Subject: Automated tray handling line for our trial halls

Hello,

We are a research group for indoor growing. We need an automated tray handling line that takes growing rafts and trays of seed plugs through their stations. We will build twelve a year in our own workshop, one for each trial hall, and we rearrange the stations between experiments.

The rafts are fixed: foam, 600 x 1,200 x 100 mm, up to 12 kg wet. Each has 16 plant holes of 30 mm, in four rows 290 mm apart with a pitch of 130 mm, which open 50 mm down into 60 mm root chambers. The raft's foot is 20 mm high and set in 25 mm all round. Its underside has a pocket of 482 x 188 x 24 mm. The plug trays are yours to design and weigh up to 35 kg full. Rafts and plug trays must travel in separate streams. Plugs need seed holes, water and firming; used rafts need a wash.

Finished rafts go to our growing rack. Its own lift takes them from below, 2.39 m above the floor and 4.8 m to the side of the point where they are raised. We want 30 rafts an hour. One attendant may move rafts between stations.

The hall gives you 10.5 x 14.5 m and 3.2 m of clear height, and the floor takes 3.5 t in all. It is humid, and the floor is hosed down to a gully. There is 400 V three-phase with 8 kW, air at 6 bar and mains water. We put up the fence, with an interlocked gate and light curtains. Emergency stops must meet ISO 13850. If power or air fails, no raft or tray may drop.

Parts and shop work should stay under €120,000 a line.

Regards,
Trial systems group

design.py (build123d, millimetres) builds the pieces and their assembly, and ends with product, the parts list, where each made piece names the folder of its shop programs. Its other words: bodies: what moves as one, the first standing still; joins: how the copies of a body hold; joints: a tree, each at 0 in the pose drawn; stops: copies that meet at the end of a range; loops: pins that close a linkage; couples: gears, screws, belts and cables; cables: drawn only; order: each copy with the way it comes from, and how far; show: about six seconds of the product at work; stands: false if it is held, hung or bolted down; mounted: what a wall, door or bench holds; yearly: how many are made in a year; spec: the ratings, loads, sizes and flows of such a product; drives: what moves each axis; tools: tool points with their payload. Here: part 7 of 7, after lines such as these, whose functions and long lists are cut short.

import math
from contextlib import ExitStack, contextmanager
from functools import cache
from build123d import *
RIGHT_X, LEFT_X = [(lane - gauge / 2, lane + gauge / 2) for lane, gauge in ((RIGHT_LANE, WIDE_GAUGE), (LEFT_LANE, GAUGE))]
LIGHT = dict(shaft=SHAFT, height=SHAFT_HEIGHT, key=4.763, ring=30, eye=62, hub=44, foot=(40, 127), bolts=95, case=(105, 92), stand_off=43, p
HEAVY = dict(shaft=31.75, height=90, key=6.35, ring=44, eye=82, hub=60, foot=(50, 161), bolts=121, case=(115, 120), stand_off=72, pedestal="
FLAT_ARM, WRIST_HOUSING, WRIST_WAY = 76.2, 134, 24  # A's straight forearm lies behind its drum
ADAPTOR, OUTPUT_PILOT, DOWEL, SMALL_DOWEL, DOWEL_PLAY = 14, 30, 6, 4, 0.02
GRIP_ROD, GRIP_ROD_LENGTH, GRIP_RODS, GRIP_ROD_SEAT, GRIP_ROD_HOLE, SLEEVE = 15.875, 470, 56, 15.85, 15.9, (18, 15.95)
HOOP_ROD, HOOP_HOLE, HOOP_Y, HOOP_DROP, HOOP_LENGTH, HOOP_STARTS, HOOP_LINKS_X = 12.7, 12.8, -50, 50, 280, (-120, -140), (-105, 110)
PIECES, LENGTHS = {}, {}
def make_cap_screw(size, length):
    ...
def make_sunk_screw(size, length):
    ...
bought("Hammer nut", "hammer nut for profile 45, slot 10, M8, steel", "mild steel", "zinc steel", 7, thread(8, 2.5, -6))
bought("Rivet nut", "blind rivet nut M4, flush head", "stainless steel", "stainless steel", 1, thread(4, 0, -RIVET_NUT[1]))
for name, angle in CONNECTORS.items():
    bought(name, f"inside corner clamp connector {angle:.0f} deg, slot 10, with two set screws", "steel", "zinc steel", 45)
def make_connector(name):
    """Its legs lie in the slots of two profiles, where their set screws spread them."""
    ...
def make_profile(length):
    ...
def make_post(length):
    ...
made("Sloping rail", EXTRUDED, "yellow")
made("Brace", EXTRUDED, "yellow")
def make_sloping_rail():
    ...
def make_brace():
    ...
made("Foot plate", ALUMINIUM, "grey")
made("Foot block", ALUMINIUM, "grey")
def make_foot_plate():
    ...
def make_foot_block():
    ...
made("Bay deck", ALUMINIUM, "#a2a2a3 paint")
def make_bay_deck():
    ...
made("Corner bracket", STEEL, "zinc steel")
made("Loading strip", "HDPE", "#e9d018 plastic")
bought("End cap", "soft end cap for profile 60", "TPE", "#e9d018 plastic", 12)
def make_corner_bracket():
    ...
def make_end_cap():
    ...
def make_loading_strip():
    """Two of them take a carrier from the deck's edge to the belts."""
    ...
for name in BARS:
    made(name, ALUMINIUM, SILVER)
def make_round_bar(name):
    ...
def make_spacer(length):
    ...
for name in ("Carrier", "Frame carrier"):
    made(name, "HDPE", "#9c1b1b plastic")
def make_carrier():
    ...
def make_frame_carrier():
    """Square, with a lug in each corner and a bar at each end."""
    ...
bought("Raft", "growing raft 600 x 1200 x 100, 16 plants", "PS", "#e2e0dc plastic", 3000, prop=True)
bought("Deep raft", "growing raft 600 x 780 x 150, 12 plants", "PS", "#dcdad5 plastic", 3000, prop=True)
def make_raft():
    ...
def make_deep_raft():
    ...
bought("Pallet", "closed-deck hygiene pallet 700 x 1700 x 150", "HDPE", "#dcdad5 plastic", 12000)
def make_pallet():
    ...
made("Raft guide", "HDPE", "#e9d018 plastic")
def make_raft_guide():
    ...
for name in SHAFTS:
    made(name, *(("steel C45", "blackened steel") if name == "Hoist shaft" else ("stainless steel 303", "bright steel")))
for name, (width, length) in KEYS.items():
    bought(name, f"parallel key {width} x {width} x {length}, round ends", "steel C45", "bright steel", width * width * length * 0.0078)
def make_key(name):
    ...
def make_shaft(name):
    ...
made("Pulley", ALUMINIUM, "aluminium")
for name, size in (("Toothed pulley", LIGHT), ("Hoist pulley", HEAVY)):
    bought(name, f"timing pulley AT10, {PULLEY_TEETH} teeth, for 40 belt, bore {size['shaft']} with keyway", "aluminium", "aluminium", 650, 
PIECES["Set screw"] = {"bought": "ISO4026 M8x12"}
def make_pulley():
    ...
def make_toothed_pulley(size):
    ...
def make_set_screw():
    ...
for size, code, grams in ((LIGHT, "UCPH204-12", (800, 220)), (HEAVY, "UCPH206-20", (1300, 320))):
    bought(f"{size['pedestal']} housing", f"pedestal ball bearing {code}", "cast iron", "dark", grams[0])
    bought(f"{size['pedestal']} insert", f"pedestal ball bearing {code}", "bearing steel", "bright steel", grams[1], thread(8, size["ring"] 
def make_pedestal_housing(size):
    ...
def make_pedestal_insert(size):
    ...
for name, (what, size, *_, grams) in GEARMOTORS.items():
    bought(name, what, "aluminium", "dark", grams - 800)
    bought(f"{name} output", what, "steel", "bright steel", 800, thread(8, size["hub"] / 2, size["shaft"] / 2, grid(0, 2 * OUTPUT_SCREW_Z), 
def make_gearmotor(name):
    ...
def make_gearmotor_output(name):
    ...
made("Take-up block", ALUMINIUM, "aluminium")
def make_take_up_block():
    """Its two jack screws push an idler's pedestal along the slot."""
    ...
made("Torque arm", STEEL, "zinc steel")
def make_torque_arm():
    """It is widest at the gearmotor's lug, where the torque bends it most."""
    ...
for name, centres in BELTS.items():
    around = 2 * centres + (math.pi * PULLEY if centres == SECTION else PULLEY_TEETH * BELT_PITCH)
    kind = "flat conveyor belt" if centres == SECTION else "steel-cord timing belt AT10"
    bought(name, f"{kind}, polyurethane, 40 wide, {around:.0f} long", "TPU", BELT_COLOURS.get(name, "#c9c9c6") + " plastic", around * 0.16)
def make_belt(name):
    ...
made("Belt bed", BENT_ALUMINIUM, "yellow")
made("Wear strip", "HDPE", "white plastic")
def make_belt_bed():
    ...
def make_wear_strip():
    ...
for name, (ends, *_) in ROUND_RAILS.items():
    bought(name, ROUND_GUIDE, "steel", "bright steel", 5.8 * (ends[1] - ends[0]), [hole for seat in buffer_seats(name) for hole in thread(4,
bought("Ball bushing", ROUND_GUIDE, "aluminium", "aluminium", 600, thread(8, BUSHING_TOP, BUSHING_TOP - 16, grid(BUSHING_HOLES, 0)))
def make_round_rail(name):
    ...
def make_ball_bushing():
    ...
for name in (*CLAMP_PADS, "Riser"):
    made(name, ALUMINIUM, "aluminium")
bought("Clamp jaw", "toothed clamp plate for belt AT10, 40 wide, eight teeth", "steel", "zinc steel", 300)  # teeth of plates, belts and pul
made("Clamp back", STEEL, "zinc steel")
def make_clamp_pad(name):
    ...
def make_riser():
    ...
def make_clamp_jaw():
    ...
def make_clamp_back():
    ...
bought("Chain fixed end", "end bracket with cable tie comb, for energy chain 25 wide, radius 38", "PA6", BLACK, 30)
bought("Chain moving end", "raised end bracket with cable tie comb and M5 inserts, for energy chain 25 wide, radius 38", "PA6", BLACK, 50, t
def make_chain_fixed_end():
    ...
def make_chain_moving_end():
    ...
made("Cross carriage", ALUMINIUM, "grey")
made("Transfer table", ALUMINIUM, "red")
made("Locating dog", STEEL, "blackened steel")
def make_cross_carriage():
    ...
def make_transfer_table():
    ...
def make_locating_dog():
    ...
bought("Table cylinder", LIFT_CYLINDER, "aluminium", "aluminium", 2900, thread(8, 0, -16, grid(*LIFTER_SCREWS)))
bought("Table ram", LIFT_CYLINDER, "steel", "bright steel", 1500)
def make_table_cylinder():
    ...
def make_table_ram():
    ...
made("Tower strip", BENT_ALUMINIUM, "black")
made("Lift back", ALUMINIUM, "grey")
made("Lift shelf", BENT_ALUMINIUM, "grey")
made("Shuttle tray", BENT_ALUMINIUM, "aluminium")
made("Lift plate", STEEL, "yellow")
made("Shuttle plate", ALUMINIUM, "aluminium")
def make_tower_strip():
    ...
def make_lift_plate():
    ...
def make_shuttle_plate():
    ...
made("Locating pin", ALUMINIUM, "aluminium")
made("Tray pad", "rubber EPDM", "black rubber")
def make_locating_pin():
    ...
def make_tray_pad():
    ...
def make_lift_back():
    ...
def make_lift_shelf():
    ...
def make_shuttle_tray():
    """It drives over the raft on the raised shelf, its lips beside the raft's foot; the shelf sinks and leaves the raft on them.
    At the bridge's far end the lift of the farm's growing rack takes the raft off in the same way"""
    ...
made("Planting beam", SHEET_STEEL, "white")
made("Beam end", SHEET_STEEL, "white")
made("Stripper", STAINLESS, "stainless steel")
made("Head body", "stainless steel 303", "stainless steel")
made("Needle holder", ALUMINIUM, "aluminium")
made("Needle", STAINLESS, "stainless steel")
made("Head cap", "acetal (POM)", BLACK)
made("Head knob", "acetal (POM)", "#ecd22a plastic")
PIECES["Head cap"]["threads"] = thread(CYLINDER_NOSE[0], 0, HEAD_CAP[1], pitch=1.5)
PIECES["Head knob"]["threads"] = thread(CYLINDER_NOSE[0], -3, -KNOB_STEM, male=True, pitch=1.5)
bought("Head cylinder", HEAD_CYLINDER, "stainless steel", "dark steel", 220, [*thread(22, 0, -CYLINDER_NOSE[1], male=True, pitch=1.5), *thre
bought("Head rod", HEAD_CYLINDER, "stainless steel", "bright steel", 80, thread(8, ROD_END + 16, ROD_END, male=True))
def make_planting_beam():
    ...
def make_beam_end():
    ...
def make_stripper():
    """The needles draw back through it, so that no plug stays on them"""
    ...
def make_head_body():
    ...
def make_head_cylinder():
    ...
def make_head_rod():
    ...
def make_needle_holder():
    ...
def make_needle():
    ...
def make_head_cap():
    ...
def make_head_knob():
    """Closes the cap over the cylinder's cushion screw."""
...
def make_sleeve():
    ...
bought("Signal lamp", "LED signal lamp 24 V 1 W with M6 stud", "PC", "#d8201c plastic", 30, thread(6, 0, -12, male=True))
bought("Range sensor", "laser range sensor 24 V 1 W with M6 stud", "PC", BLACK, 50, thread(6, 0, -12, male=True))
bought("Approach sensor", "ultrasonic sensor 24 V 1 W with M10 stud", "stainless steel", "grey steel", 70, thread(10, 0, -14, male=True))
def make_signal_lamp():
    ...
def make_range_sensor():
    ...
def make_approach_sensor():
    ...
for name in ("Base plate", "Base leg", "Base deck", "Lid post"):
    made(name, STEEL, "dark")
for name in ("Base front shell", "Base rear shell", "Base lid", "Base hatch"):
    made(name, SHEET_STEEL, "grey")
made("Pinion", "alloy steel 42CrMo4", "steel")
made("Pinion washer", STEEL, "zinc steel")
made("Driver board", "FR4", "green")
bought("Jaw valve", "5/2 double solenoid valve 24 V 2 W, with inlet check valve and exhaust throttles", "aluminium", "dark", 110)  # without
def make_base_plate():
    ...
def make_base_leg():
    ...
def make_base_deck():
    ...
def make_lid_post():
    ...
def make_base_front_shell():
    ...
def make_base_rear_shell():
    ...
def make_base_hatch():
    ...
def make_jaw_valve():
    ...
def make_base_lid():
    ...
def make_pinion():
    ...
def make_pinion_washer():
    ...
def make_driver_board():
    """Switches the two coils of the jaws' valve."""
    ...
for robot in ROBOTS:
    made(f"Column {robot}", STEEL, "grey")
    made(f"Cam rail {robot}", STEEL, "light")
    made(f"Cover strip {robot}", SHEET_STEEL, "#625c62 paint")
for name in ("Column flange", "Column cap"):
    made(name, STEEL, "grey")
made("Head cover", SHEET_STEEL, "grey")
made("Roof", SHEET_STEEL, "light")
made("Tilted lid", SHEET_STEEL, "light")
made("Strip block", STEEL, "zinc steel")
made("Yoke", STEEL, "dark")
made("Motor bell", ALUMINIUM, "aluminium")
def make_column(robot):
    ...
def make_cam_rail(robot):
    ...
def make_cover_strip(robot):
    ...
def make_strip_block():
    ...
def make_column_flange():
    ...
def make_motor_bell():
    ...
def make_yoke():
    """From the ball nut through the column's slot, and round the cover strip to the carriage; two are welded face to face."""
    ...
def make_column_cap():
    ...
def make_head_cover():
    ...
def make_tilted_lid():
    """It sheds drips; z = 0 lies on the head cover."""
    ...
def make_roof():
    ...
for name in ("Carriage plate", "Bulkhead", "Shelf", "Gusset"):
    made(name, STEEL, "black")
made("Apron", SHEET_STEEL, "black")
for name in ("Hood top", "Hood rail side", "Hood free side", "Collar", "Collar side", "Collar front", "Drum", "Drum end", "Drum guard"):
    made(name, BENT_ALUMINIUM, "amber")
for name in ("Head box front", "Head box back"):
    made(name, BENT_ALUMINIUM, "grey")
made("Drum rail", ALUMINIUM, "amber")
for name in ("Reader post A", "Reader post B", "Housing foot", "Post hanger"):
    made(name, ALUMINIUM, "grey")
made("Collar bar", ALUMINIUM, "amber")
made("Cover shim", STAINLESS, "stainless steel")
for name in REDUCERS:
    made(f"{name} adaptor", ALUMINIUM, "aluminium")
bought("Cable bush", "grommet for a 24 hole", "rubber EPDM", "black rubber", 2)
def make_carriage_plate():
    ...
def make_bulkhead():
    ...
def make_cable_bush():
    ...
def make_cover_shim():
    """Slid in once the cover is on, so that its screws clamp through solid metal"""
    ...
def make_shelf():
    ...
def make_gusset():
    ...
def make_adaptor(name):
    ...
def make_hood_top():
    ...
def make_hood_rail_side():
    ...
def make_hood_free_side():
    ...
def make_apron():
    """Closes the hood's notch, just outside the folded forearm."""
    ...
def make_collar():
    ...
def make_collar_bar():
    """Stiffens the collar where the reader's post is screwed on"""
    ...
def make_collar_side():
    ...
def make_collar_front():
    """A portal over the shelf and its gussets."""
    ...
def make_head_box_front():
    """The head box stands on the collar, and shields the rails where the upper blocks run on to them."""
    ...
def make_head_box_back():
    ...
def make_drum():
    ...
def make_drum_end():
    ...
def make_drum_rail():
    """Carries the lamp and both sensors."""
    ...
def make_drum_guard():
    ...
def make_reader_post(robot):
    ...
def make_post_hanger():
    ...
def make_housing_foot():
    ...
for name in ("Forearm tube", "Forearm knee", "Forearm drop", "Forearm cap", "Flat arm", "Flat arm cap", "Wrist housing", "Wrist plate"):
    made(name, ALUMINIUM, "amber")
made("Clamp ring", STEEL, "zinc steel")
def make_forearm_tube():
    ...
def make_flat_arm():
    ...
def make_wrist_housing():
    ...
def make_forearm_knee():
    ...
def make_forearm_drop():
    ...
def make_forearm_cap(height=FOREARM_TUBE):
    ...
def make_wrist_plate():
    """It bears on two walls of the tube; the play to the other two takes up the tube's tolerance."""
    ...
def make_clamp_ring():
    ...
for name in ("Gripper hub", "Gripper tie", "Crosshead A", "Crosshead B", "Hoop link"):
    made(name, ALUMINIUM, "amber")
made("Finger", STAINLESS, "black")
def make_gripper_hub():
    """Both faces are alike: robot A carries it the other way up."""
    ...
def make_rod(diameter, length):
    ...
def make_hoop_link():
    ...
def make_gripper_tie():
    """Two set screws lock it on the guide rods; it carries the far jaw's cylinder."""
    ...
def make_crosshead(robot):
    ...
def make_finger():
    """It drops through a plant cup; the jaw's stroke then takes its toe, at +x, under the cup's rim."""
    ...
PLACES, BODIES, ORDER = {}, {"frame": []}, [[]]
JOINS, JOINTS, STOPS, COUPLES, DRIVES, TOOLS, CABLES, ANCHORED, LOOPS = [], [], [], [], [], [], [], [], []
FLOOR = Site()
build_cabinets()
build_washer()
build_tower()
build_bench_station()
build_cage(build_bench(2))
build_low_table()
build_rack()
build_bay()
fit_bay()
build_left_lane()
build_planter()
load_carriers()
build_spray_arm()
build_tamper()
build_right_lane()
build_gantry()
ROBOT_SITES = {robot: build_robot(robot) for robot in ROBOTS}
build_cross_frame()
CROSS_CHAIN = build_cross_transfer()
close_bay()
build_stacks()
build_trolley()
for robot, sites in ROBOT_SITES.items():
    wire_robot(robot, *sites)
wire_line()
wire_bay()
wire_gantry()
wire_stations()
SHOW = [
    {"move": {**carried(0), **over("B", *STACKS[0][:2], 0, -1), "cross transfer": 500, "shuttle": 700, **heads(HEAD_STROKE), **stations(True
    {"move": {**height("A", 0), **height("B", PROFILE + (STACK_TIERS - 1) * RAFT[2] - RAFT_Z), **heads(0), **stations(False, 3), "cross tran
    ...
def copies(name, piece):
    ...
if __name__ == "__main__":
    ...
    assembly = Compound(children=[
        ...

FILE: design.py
        *copies("Slope connector", make_connector("Slope connector")),  # Slope connector
        *copies("Steep connector", make_connector("Steep connector")),  # Steep connector
        *copies("Sloping rail", make_sloping_rail()),  # Sloping rail
        *copies("Brace", make_brace()),  # Brace
        *copies("Foot plate", make_foot_plate()),  # Foot plate
        *copies("Foot block", make_foot_block()),  # Foot block
        *copies("Bay deck", make_bay_deck()),  # Bay deck
        *copies("Corner bracket", make_corner_bracket()),  # Corner bracket
        *copies("End cap", make_end_cap()),  # End cap
        *copies("Loading strip", make_loading_strip()),  # Loading strip
        *copies("Carrier bar", make_round_bar("Carrier bar")),  # Carrier bar
        *copies("Front bar", make_round_bar("Front bar")),  # Front bar
        *copies("Guide bar", make_round_bar("Guide bar")),  # Guide bar
        *copies("Rear bar", make_round_bar("Rear bar")),  # Rear bar
        *copies("Carrier", make_carrier()),  # Carrier
        *copies("Frame carrier", make_frame_carrier()),  # Frame carrier
        *copies("Raft", make_raft()),  # Raft
        *copies("Deep raft", make_deep_raft()),  # Deep raft
        *copies("Pallet", make_pallet()),  # Pallet
        *copies("Raft guide", make_raft_guide()),  # Raft guide
        *copies("Hoist key", make_key("Hoist key")),  # Hoist key
        *copies("Screw key", make_key("Screw key")),  # Screw key
        *copies("Shaft key", make_key("Shaft key")),  # Shaft key
        *copies("Drive shaft", make_shaft("Drive shaft")),  # Drive shaft
        *copies("Hoist shaft", make_shaft("Hoist shaft")),  # Hoist shaft
        *copies("Idler shaft", make_shaft("Idler shaft")),  # Idler shaft
        *copies("Lane shaft", make_shaft("Lane shaft")),  # Lane shaft
        *copies("Wide lane shaft", make_shaft("Wide lane shaft")),  # Wide lane shaft
        *copies("Pulley", make_pulley()),  # Pulley
        *copies("Hoist pulley", make_toothed_pulley(HEAVY)),  # Hoist pulley
        *copies("Toothed pulley", make_toothed_pulley(LIGHT)),  # Toothed pulley
        *copies("Set screw", make_set_screw()),  # Set screw
        *copies("Hoist pedestal housing", make_pedestal_housing(HEAVY)),  # Hoist pedestal housing
        *copies("Pedestal housing", make_pedestal_housing(LIGHT)),  # Pedestal housing
        *copies("Hoist pedestal insert", make_pedestal_insert(HEAVY)),  # Hoist pedestal insert
        *copies("Pedestal insert", make_pedestal_insert(LIGHT)),  # Pedestal insert
        *copies("Lane gearmotor", make_gearmotor("Lane gearmotor")),  # Lane gearmotor
        *copies("Tower gearmotor", make_gearmotor("Tower gearmotor")),  # Tower gearmotor
        *copies("Travel gearmotor", make_gearmotor("Travel gearmotor")),  # Travel gearmotor
        *copies("Lane gearmotor output", make_gearmotor_output("Lane gearmotor")),  # Lane gearmotor output
        *copies("Tower gearmotor output", make_gearmotor_output("Tower gearmotor")),  # Tower gearmotor output
        *copies("Travel gearmotor output", make_gearmotor_output("Travel gearmotor")),  # Travel gearmotor output
        *copies("Take-up block", make_take_up_block()),  # Take-up block
        *copies("Torque arm", make_torque_arm()),  # Torque arm
        *copies("Cross belt", make_belt("Cross belt")),  # Cross belt
        *copies("Lane belt", make_belt("Lane belt")),  # Lane belt
        *copies("Loading belt", make_belt("Loading belt")),  # Loading belt
        *copies("Shuttle belt", make_belt("Shuttle belt")),  # Shuttle belt
        *copies("Tower belt", make_belt("Tower belt")),  # Tower belt
        *copies("Belt bed", make_belt_bed()),  # Belt bed
        *copies("Wear strip", make_wear_strip()),  # Wear strip
        *copies("Front cross rail", make_round_rail("Front cross rail")),  # Front cross rail
        *copies("Rear cross rail", make_round_rail("Rear cross rail")),  # Rear cross rail
        *copies("Shuttle rail", make_round_rail("Shuttle rail")),  # Shuttle rail
        *copies("Tower rail", make_round_rail("Tower rail")),  # Tower rail
        *copies("Ball bushing", make_ball_bushing()),  # Ball bushing
        *copies("High clamp pad", make_clamp_pad("High clamp pad")),  # High clamp pad
        *copies("Hoist clamp pad", make_clamp_pad("Hoist clamp pad")),  # Hoist clamp pad
        *copies("Low clamp pad", make_clamp_pad("Low clamp pad")),  # Low clamp pad
        *copies("Riser", make_riser()),  # Riser
        *copies("Clamp jaw", make_clamp_jaw()),  # Clamp jaw
        *copies("Clamp back", make_clamp_back()),  # Clamp back
        *copies("Chain fixed end", make_chain_fixed_end()),  # Chain fixed end
        *copies("Chain moving end", make_chain_moving_end()),  # Chain moving end
        *copies("Cross carriage", make_cross_carriage()),  # Cross carriage
        *copies("Transfer table", make_transfer_table()),  # Transfer table
        *copies("Locating dog", make_locating_dog()),  # Locating dog
        *copies("Table cylinder", make_table_cylinder()),  # Table cylinder
        *copies("Table ram", make_table_ram()),  # Table ram
        *copies("Tower strip", make_tower_strip()),  # Tower strip
        *copies("Lift plate", make_lift_plate()),  # Lift plate
        *copies("Shuttle plate", make_shuttle_plate()),  # Shuttle plate
        *copies("Locating pin", make_locating_pin()),  # Locating pin
        *copies("Tray pad", make_tray_pad()),  # Tray pad
        *copies("Lift back", make_lift_back()),  # Lift back
        *copies("Lift shelf", make_lift_shelf()),  # Lift shelf
        *copies("Shuttle tray", make_shuttle_tray()),  # Shuttle tray
        *copies("Planting beam", make_planting_beam()),  # Planting beam
        *copies("Beam end", make_beam_end()),  # Beam end
        *copies("Stripper", make_stripper()),  # Stripper
        *copies("Head body", make_head_body()),  # Head body
        *copies("Head cylinder", make_head_cylinder()),  # Head cylinder
        *copies("Head rod", make_head_rod()),  # Head rod
        *copies("Needle holder", make_needle_holder()),  # Needle holder
        *copies("Needle", make_needle()),  # Needle
        *copies("Head cap", make_head_cap()),  # Head cap
        *copies("Head knob", make_head_knob()),  # Head knob
        *copies("Roller", make_roller()),  # Roller
        *copies("Lever valve", make_lever_valve()),  # Lever valve
        *copies("Sounder", make_sounder()),  # Sounder
        *copies("Vision sensor", make_vision_sensor()),  # Vision sensor
        *copies("Carrier sensor", make_photo_sensor("Carrier sensor")),  # Carrier sensor
        *copies("Photo sensor", make_photo_sensor("Photo sensor")),  # Photo sensor
        *copies("Stop button", make_stop_button()),  # Stop button
        *copies("Front duct", make_duct("Front duct")),  # Front duct
        *copies("Long duct", make_duct("Long duct")),  # Long duct
        *copies("Tunnel hood", make_tunnel_hood()),  # Tunnel hood
        *copies("Tunnel front", make_tunnel_front()),  # Tunnel front
        *copies("Bench top", make_pan("Bench top")),  # Bench top
        *copies("Trolley top", make_pan("Trolley top")),  # Trolley top
        *copies("Upper deck", make_pan("Upper deck")),  # Upper deck
        *copies("Sealing washer", make_sealing_washer()),  # Sealing washer
        *copies("Drain", make_drain()),  # Drain
        *copies("Bench front", make_panel("Bench front")),  # Bench front
        *copies("Bench side", make_panel("Bench side")),  # Bench side
        *copies("Low deck", make_panel("Low deck")),  # Low deck
        *copies("Post plate", make_panel("Post plate")),  # Post plate
        *copies("Trolley shelf", make_panel("Trolley shelf")),  # Trolley shelf
        *copies("Washer front", make_panel("Washer front")),  # Washer front
        *copies("Washer side", make_panel("Washer side")),  # Washer side
        *copies("Air unit", make_gear("Air unit")),  # Air unit
        *copies("Bay valves", make_gear("Bay valves")),  # Bay valves
        *copies("Controller", make_gear("Controller")),  # Controller
        *copies("Filter fan", make_gear("Filter fan")),  # Filter fan
        *copies("Inverter rack", make_gear("Inverter rack")),  # Inverter rack
        *copies("Isolator", make_gear("Isolator")),  # Isolator
        *copies("Mains unit", make_gear("Mains unit")),  # Mains unit
        *copies("Power supply", make_gear("Power supply")),  # Power supply
        *copies("Servo rack", make_gear("Servo rack")),  # Servo rack
        *copies("Table valve", make_gear("Table valve")),  # Table valve
        *copies("Valve terminal", make_gear("Valve terminal")),  # Valve terminal
        *copies("Water pump", make_gear("Water pump")),  # Water pump
        *copies("Isolator handle", make_isolator_handle()),  # Isolator handle
        *copies("Operator panel", make_operator_panel()),  # Operator panel
        *copies("Vent hood", make_vent_hood()),  # Vent hood
        *copies("Cabinet seal", make_cabinet_seal()),  # Cabinet seal
        *copies("Air cabinet entry", make_box_entry("Air cabinet")),  # Air cabinet entry
        *copies("Control cabinet entry", make_box_entry("Control cabinet")),  # Control cabinet entry
        *copies("Junction box entry", make_box_entry("Junction box")),  # Junction box entry
        *copies("Lane box entry", make_box_entry("Lane box")),  # Lane box entry
        *copies("Valve box entry", make_box_entry("Valve box")),  # Valve box entry
        *copies("Earth terminal", make_earth_terminal()),  # Earth terminal
        *copies("Air cabinet back", make_box_back("Air cabinet")),  # Air cabinet back
        *copies("Control cabinet back", make_box_back("Control cabinet")),  # Control cabinet back
        *copies("Junction box back", make_box_back("Junction box")),  # Junction box back
        *copies("Lane box back", make_box_back("Lane box")),  # Lane box back
        *copies("Panel box back", make_box_back("Panel box")),  # Panel box back
        *copies("Valve box back", make_box_back("Valve box")),  # Valve box back
        *copies("Air cabinet cover", make_box_cover("Air cabinet")),  # Air cabinet cover
        *copies("Control cabinet cover", make_box_cover("Control cabinet")),  # Control cabinet cover
        *copies("Junction box cover", make_box_cover("Junction box")),  # Junction box cover
        *copies("Lane box cover", make_box_cover("Lane box")),  # Lane box cover
        *copies("Panel box cover", make_box_cover("Panel box")),  # Panel box cover
        *copies("Valve box cover", make_box_cover("Valve box")),  # Valve box cover
        *copies("Water trap", make_water_trap()),  # Water trap
        *copies("Drive crank", make_link("Drive crank")),  # Drive crank
        *copies("Fence bar", make_link("Fence bar")),  # Fence bar
        *copies("Fence crank", make_link("Fence crank")),  # Fence crank
        *copies("Stay link", make_link("Stay link")),  # Stay link
        *copies("Stay lug", make_link("Stay lug")),  # Stay lug
        *copies("Pivot plate", make_pivot_plate()),  # Pivot plate
        *copies("Pivot screw", make_pivot_screw()),  # Pivot screw

        *copies("Rotary actuator", make_rotary_actuator()),  # Rotary actuator
        *copies("Rotary table", make_rotary_table()),  # Rotary table
        *copies("Clamp cylinder", make_clamp_cylinder()),  # Clamp cylinder
        *copies("Clamp ram", make_clamp_ram()),  # Clamp ram
        *copies("Pallet stop", make_pallet_stop()),  # Pallet stop
        *copies("Stop lever", make_stop_lever()),  # Stop lever
        *copies("Stop plate", make_stop_plate()),  # Stop plate
        *copies("Middle plate", make_lane_plate("Middle plate")),  # Middle plate
        *copies("Side plate", make_lane_plate("Side plate")),  # Side plate
        *copies("Tamper plate", make_tamper_plate()),  # Tamper plate
        *copies("Tamper foot", make_tamper_foot()),  # Tamper foot
        *copies("Dosing tank", make_casing("Dosing tank")),  # Dosing tank
        *copies("Filling chute", make_casing("Filling chute")),  # Filling chute
        *copies("Pump cowl", make_casing("Pump cowl")),  # Pump cowl
        *copies("Spray arm", make_casing("Spray arm")),  # Spray arm
        *copies("Washer hood", make_casing("Washer hood")),  # Washer hood
        *copies("Dosing tank cheek", make_casing_cheek("Dosing tank")),  # Dosing tank cheek
        *copies("Pump cowl cheek", make_casing_cheek("Pump cowl")),  # Pump cowl cheek
        *copies("Spray arm cheek", make_casing_cheek("Spray arm")),  # Spray arm cheek
        *copies("Washer hood cheek", make_casing_cheek("Washer hood")),  # Washer hood cheek
        *copies("Spray nozzle", make_spray_nozzle()),  # Spray nozzle
        *copies("Water valve", make_water_valve()),  # Water valve
        *copies("Air valve", make_air_valve()),  # Air valve
        *copies("Sump", make_sump()),  # Sump
        *copies("Dosing pump", make_dosing_pump()),  # Dosing pump
        *copies("Dosing rotor", make_dosing_rotor()),  # Dosing rotor
        *copies("Pump plate", make_pump_plate()),  # Pump plate
        *copies("Brush axle", make_brush_axle()),  # Brush axle
        *copies("Brush drum", make_brush_drum()),  # Brush drum
        *copies("Table rod", make_table_rod()),  # Table rod
        *copies("Table sensor", make_table_sensor()),  # Table sensor
        *copies("Red bracket", make_red_bracket()),  # Red bracket
        *copies("Front beam", make_front_beam()),  # Front beam
        *copies("Rear beam", make_rear_beam()),  # Rear beam
        *copies("Trolley end", make_trolley_tube("Trolley end")),  # Trolley end
        *copies("Trolley leg", make_trolley_tube("Trolley leg")),  # Trolley leg
        *copies("Trolley side", make_trolley_tube("Trolley side")),  # Trolley side
        *copies("Trolley apron", make_trolley_apron()),  # Trolley apron
        *copies("Castor plate", make_castor_plate()),  # Castor plate
        *copies("Canister", make_canister()),  # Canister
        *copies("Hand pump", make_hand_pump()),  # Hand pump
        *copies("Tap", make_tap()),  # Tap
        *copies("Castor", make_castor()),  # Castor
        *copies("Nut", make_nut(8)),  # Nut
        *copies("Rod nut", make_nut(6)),  # Rod nut
        *copies("Elbow motor", make_servo_motor("Elbow")),  # Elbow motor
        *copies("Lift motor", make_servo_motor("Lift")),  # Lift motor
        *copies("Swing motor", make_servo_motor("Swing")),  # Swing motor
        *copies("Wrist motor", make_servo_motor("Wrist")),  # Wrist motor
        *copies("Elbow rotor", make_servo_rotor("Elbow")),  # Elbow rotor
        *copies("Lift rotor", make_servo_rotor("Lift")),  # Lift rotor
        *copies("Swing rotor", make_servo_rotor("Swing")),  # Swing rotor
        *copies("Wrist rotor", make_servo_rotor("Wrist")),  # Wrist rotor
        *copies("Elbow reducer", make_reducer("Elbow")),  # Elbow reducer
        *copies("Wrist reducer", make_reducer("Wrist")),  # Wrist reducer
        *copies("Elbow flexspline", make_flexspline("Elbow")),  # Elbow flexspline
        *copies("Wrist flexspline", make_flexspline("Wrist")),  # Wrist flexspline
        *copies("Elbow wave generator", make_wave_generator("Elbow")),  # Elbow wave generator
        *copies("Wrist wave generator", make_wave_generator("Wrist")),  # Wrist wave generator
        *copies("Swing gearbox", make_swing_gearbox()),  # Swing gearbox
        *copies("Gearbox output", make_gearbox_output()),  # Gearbox output
        *copies("Gearbox input", make_gearbox_input()),  # Gearbox input
        *copies("Slewing inner ring", make_slewing_inner_ring()),  # Slewing inner ring
        *copies("Slewing gear ring", make_slewing_gear_ring()),  # Slewing gear ring
        *copies("Lift rail A", make_lift_rail("A")),  # Lift rail A
        *copies("Lift rail B", make_lift_rail("B")),  # Lift rail B
        *copies("Lift block", make_lift_block()),  # Lift block
        *copies("Ball screw A", make_ball_screw("A")),  # Ball screw A
        *copies("Ball screw B", make_ball_screw("B")),  # Ball screw B
        *copies("Ball nut", make_ball_nut()),  # Ball nut
        *copies("Support housing", make_support_housing()),  # Support housing
        *copies("Support inner", make_support_inner()),  # Support inner
        *copies("Coupling", make_coupling()),  # Coupling
        *copies("Bearing inner ring", make_bearing_inner_ring()),  # Bearing inner ring
        *copies("Bearing outer ring", make_bearing_outer_ring()),  # Bearing outer ring
        *copies("Buffer", make_buffer()),  # Buffer
        *copies("Height switch", make_height_switch()),  # Height switch
        *copies("Gland", make_gland("Gland")),  # Gland
        *copies("Power gland", make_gland("Power gland")),  # Power gland
        *copies("Gland nut", make_gland_nut("Gland")),  # Gland nut
        *copies("Power gland nut", make_gland_nut("Power gland")),  # Power gland nut
        *copies("Tag reader", make_tag_reader()),  # Tag reader
        *copies("Barrel camera", make_barrel_camera()),  # Barrel camera
        *copies("Bow handle", make_bow_handle()),  # Bow handle
        *copies("Board spacer", make_board_spacer()),  # Board spacer
        *copies("Dowel", make_dowel(DOWEL)),  # Dowel
        *copies("Small dowel", make_dowel(SMALL_DOWEL)),  # Small dowel
        *copies("Jaw cylinder", make_jaw_cylinder()),  # Jaw cylinder
        *copies("Jaw rod", make_jaw_rod()),  # Jaw rod
        *copies("Sleeve", make_sleeve()),  # Sleeve
        *copies("Signal lamp", make_signal_lamp()),  # Signal lamp
        *copies("Range sensor", make_range_sensor()),  # Range sensor
        *copies("Approach sensor", make_approach_sensor()),  # Approach sensor
        *copies("Base plate", make_base_plate()),  # Base plate
        *copies("Base leg", make_base_leg()),  # Base leg
        *copies("Base deck", make_base_deck()),  # Base deck
        *copies("Lid post", make_lid_post()),  # Lid post
        *copies("Base front shell", make_base_front_shell()),  # Base front shell
        *copies("Base rear shell", make_base_rear_shell()),  # Base rear shell
        *copies("Base hatch", make_base_hatch()),  # Base hatch
        *copies("Jaw valve", make_jaw_valve()),  # Jaw valve
        *copies("Base lid", make_base_lid()),  # Base lid
        *copies("Pinion", make_pinion()),  # Pinion
        *copies("Pinion washer", make_pinion_washer()),  # Pinion washer
        *copies("Driver board", make_driver_board()),  # Driver board
        *copies("Column A", make_column("A")),  # Column A
        *copies("Column B", make_column("B")),  # Column B
        *copies("Cam rail A", make_cam_rail("A")),  # Cam rail A
        *copies("Cam rail B", make_cam_rail("B")),  # Cam rail B
        *copies("Cover strip A", make_cover_strip("A")),  # Cover strip A
        *copies("Cover strip B", make_cover_strip("B")),  # Cover strip B
        *copies("Strip block", make_strip_block()),  # Strip block
        *copies("Column flange", make_column_flange()),  # Column flange
        *copies("Motor bell", make_motor_bell()),  # Motor bell
        *copies("Yoke", make_yoke()),  # Yoke
        *copies("Column cap", make_column_cap()),  # Column cap
        *copies("Head cover", make_head_cover()),  # Head cover
        *copies("Tilted lid", make_tilted_lid()),  # Tilted lid
        *copies("Roof", make_roof()),  # Roof
        *copies("Carriage plate", make_carriage_plate()),  # Carriage plate
        *copies("Bulkhead", make_bulkhead()),  # Bulkhead
        *copies("Cable bush", make_cable_bush()),  # Cable bush
        *copies("Cover shim", make_cover_shim()),  # Cover shim
        *copies("Shelf", make_shelf()),  # Shelf
        *copies("Gusset", make_gusset()),  # Gusset
        *copies("Elbow adaptor", make_adaptor("Elbow")),  # Elbow adaptor
        *copies("Wrist adaptor", make_adaptor("Wrist")),  # Wrist adaptor
        *copies("Hood top", make_hood_top()),  # Hood top
        *copies("Hood rail side", make_hood_rail_side()),  # Hood rail side
        *copies("Hood free side", make_hood_free_side()),  # Hood free side
        *copies("Apron", make_apron()),  # Apron
        *copies("Collar", make_collar()),  # Collar
        *copies("Collar bar", make_collar_bar()),  # Collar bar
        *copies("Collar side", make_collar_side()),  # Collar side
        *copies("Collar front", make_collar_front()),  # Collar front
        *copies("Head box front", make_head_box_front()),  # Head box front
        *copies("Head box back", make_head_box_back()),  # Head box back
        *copies("Drum", make_drum()),  # Drum
        *copies("Drum end", make_drum_end()),  # Drum end
        *copies("Drum rail", make_drum_rail()),  # Drum rail
        *copies("Drum guard", make_drum_guard()),  # Drum guard
        *copies("Reader post A", make_reader_post("A")),  # Reader post A
        *copies("Reader post B", make_reader_post("B")),  # Reader post B
        *copies("Post hanger", make_post_hanger()),  # Post hanger
        *copies("Housing foot", make_housing_foot()),  # Housing foot
        *copies("Forearm tube", make_forearm_tube()),  # Forearm tube
        *copies("Flat arm", make_flat_arm()),  # Flat arm
        *copies("Wrist housing", make_wrist_housing()),  # Wrist housing
        *copies("Forearm knee", make_forearm_knee()),  # Forearm knee
        *copies("Forearm drop", make_forearm_drop()),  # Forearm drop
        *copies("Flat arm cap", make_forearm_cap(FLAT_ARM)),  # Flat arm cap
        *copies("Forearm cap", make_forearm_cap()),  # Forearm cap
        *copies("Wrist plate", make_wrist_plate()),  # Wrist plate
        *copies("Clamp ring", make_clamp_ring()),  # Clamp ring
        *copies("Gripper hub", make_gripper_hub()),  # Gripper hub
        *copies("Hoop link", make_hoop_link()),  # Hoop link
        *copies("Gripper tie", make_gripper_tie()),  # Gripper tie
        *copies("Crosshead A", make_crosshead("A")),  # Crosshead A
        *copies("Crosshead B", make_crosshead("B")),  # Crosshead B
        *copies("Finger", make_finger()),  # Finger
        *copies("Cap screw M3x20", make_cap_screw(3, 20)),  # Cap screw M3x20
        *copies("Cap screw M4x12", make_cap_screw(4, 12)),  # Cap screw M4x12
        *copies("Cap screw M4x16", make_cap_screw(4, 16)),  # Cap screw M4x16
        *copies("Cap screw M5x12", make_cap_screw(5, 12)),  # Cap screw M5x12
        *copies("Cap screw M5x20", make_cap_screw(5, 20)),  # Cap screw M5x20
        *copies("Cap screw M5x30", make_cap_screw(5, 30)),  # Cap screw M5x30
        *copies("Cap screw M5x40", make_cap_screw(5, 40)),  # Cap screw M5x40
        *copies("Cap screw M6x12", make_cap_screw(6, 12)),  # Cap screw M6x12
        *copies("Cap screw M6x20", make_cap_screw(6, 20)),  # Cap screw M6x20
        *copies("Cap screw M6x35", make_cap_screw(6, 35)),  # Cap screw M6x35
        *copies("Cap screw M6x40", make_cap_screw(6, 40)),  # Cap screw M6x40
        *copies("Cap screw M6x50", make_cap_screw(6, 50)),  # Cap screw M6x50
        *copies("Cap screw M6x60", make_cap_screw(6, 60)),  # Cap screw M6x60
        *copies("Cap screw M8x16", make_cap_screw(8, 16)),  # Cap screw M8x16
        *copies("Cap screw M8x20", make_cap_screw(8, 20)),  # Cap screw M8x20
        *copies("Cap screw M8x25", make_cap_screw(8, 25)),  # Cap screw M8x25
        *copies("Cap screw M8x30", make_cap_screw(8, 30)),  # Cap screw M8x30
        *copies("Cap screw M8x50", make_cap_screw(8, 50)),  # Cap screw M8x50
        *copies("Cap screw M8x60", make_cap_screw(8, 60)),  # Cap screw M8x60
        *copies("Cap screw M8x70", make_cap_screw(8, 70)),  # Cap screw M8x70
        *copies("Cap screw M8x80", make_cap_screw(8, 80)),  # Cap screw M8x80
        *copies("Cap screw M8x90", make_cap_screw(8, 90)),  # Cap screw M8x90
        *copies("Cap screw M8x160", make_cap_screw(8, 160)),  # Cap screw M8x160
        *copies("Cap screw M10x30", make_cap_screw(10, 30)),  # Cap screw M10x30
        *copies("Cap screw M12x35", make_cap_screw(12, 35)),  # Cap screw M12x35
        *copies("Guide rod 470", make_rod(GRIP_ROD, 470)),  # Guide rod 470
        *copies("Hoop rod 280", make_rod(HOOP_ROD, 280)),  # Hoop rod 280
        *copies("Mast 190", make_mast(190)),  # Mast 190
        *copies("Mast 380", make_mast(380)),  # Mast 380
        *copies("Post 125", make_post(125)),  # Post 125
        *copies("Post 245", make_post(245)),  # Post 245
        *copies("Post 285", make_post(285)),  # Post 285
        *copies("Post 415", make_post(415)),  # Post 415
        *copies("Post 565", make_post(565)),  # Post 565
        *copies("Post 595", make_post(595)),  # Post 595
        *copies("Post 665", make_post(665)),  # Post 665
        *copies("Post 745", make_post(745)),  # Post 745
        *copies("Post 1175", make_post(1175)),  # Post 1175
        *copies("Post 1315", make_post(1315)),  # Post 1315
        *copies("Post 1775", make_post(1775)),  # Post 1775
        *copies("Post 2075", make_post(2075)),  # Post 2075
        *copies("Post 2695", make_post(2695)),  # Post 2695
        *copies("Rail 115", make_profile(115)),  # Rail 115
        *copies("Rail 150", make_profile(150)),  # Rail 150
        *copies("Rail 240", make_profile(240)),  # Rail 240
        *copies("Rail 275", make_profile(275)),  # Rail 275
        *copies("Rail 300", make_profile(300)),  # Rail 300
        *copies("Rail 380", make_profile(380)),  # Rail 380
        *copies("Rail 440", make_profile(440)),  # Rail 440
        *copies("Rail 540", make_profile(540)),  # Rail 540
        *copies("Rail 640", make_profile(640)),  # Rail 640
        *copies("Rail 660", make_profile(660)),  # Rail 660
        *copies("Rail 710", make_profile(710)),  # Rail 710
        *copies("Rail 820", make_profile(820)),  # Rail 820
        *copies("Rail 1000", make_profile(1000)),  # Rail 1000
        *copies("Rail 1120", make_profile(1120)),  # Rail 1120
        *copies("Rail 1200", make_profile(1200)),  # Rail 1200
        *copies("Rail 1330", make_profile(1330)),  # Rail 1330
        *copies("Rail 1450", make_profile(1450)),  # Rail 1450
        *copies("Rail 1500", make_profile(1500)),  # Rail 1500
        *copies("Rail 1570", make_profile(1570)),  # Rail 1570
        *copies("Rail 1700", make_profile(1700)),  # Rail 1700
        *copies("Rail 1810", make_profile(1810)),  # Rail 1810
        *copies("Rail 2020", make_profile(2020)),  # Rail 2020
        *copies("Rail 2090", make_profile(2090)),  # Rail 2090
        *copies("Rail 2170", make_profile(2170)),  # Rail 2170
        *copies("Rail 2760", make_profile(2760)),  # Rail 2760
        *copies("Rail 3710", make_profile(3710)),  # Rail 3710
        *copies("Rail 3930", make_profile(3930)),  # Rail 3930
        *copies("Silver rail 300", make_profile(300)),  # Silver rail 300
        *copies("Silver rail 340", make_profile(340)),  # Silver rail 340
        *copies("Silver rail 540", make_profile(540)),  # Silver rail 540
        *copies("Silver rail 660", make_profile(660)),  # Silver rail 660
        *copies("Silver rail 710", make_profile(710)),  # Silver rail 710
        *copies("Silver rail 820", make_profile(820)),  # Silver rail 820
        *copies("Silver rail 1120", make_profile(1120)),  # Silver rail 1120
        *copies("Spacer 27", make_spacer(27)),  # Spacer 27
        *copies("Spacer 43", make_spacer(43)),  # Spacer 43
        *copies("Spacer 72", make_spacer(72)),  # Spacer 72
        *copies("Spacer 107", make_spacer(107)),  # Spacer 107
        *copies("Sunk screw M4x16", make_sunk_screw(4, 16)),  # Sunk screw M4x16
        *copies("Sunk screw M8x30", make_sunk_screw(8, 30)),  # Sunk screw M8x30
        *copies("Sunk screw M8x65", make_sunk_screw(8, 65)),  # Sunk screw M8x65
        *copies("Sunk screw M12x60", make_sunk_screw(12, 60)),  # Sunk screw M12x60
    ])

product = {
    "name": "Automated tray handling line",
    "yearly": 12,
    "pieces": PIECES,
    "bodies": BODIES,
    "joins": JOINS,
    "joints": JOINTS,
    "stops": STOPS,
    "loops": LOOPS,
    "couples": COUPLES,
    "drives": DRIVES,
    "tools": TOOLS,
    "cables": CABLES,
    "order": ORDER[0],
    "show": SHOW,
    "stands": False,
    "mounted": ANCHORED,  # the floor anchors are the site's and are left out
    "spec": {"grams": 3000000, "volts": 400, "watts": 8000},
}
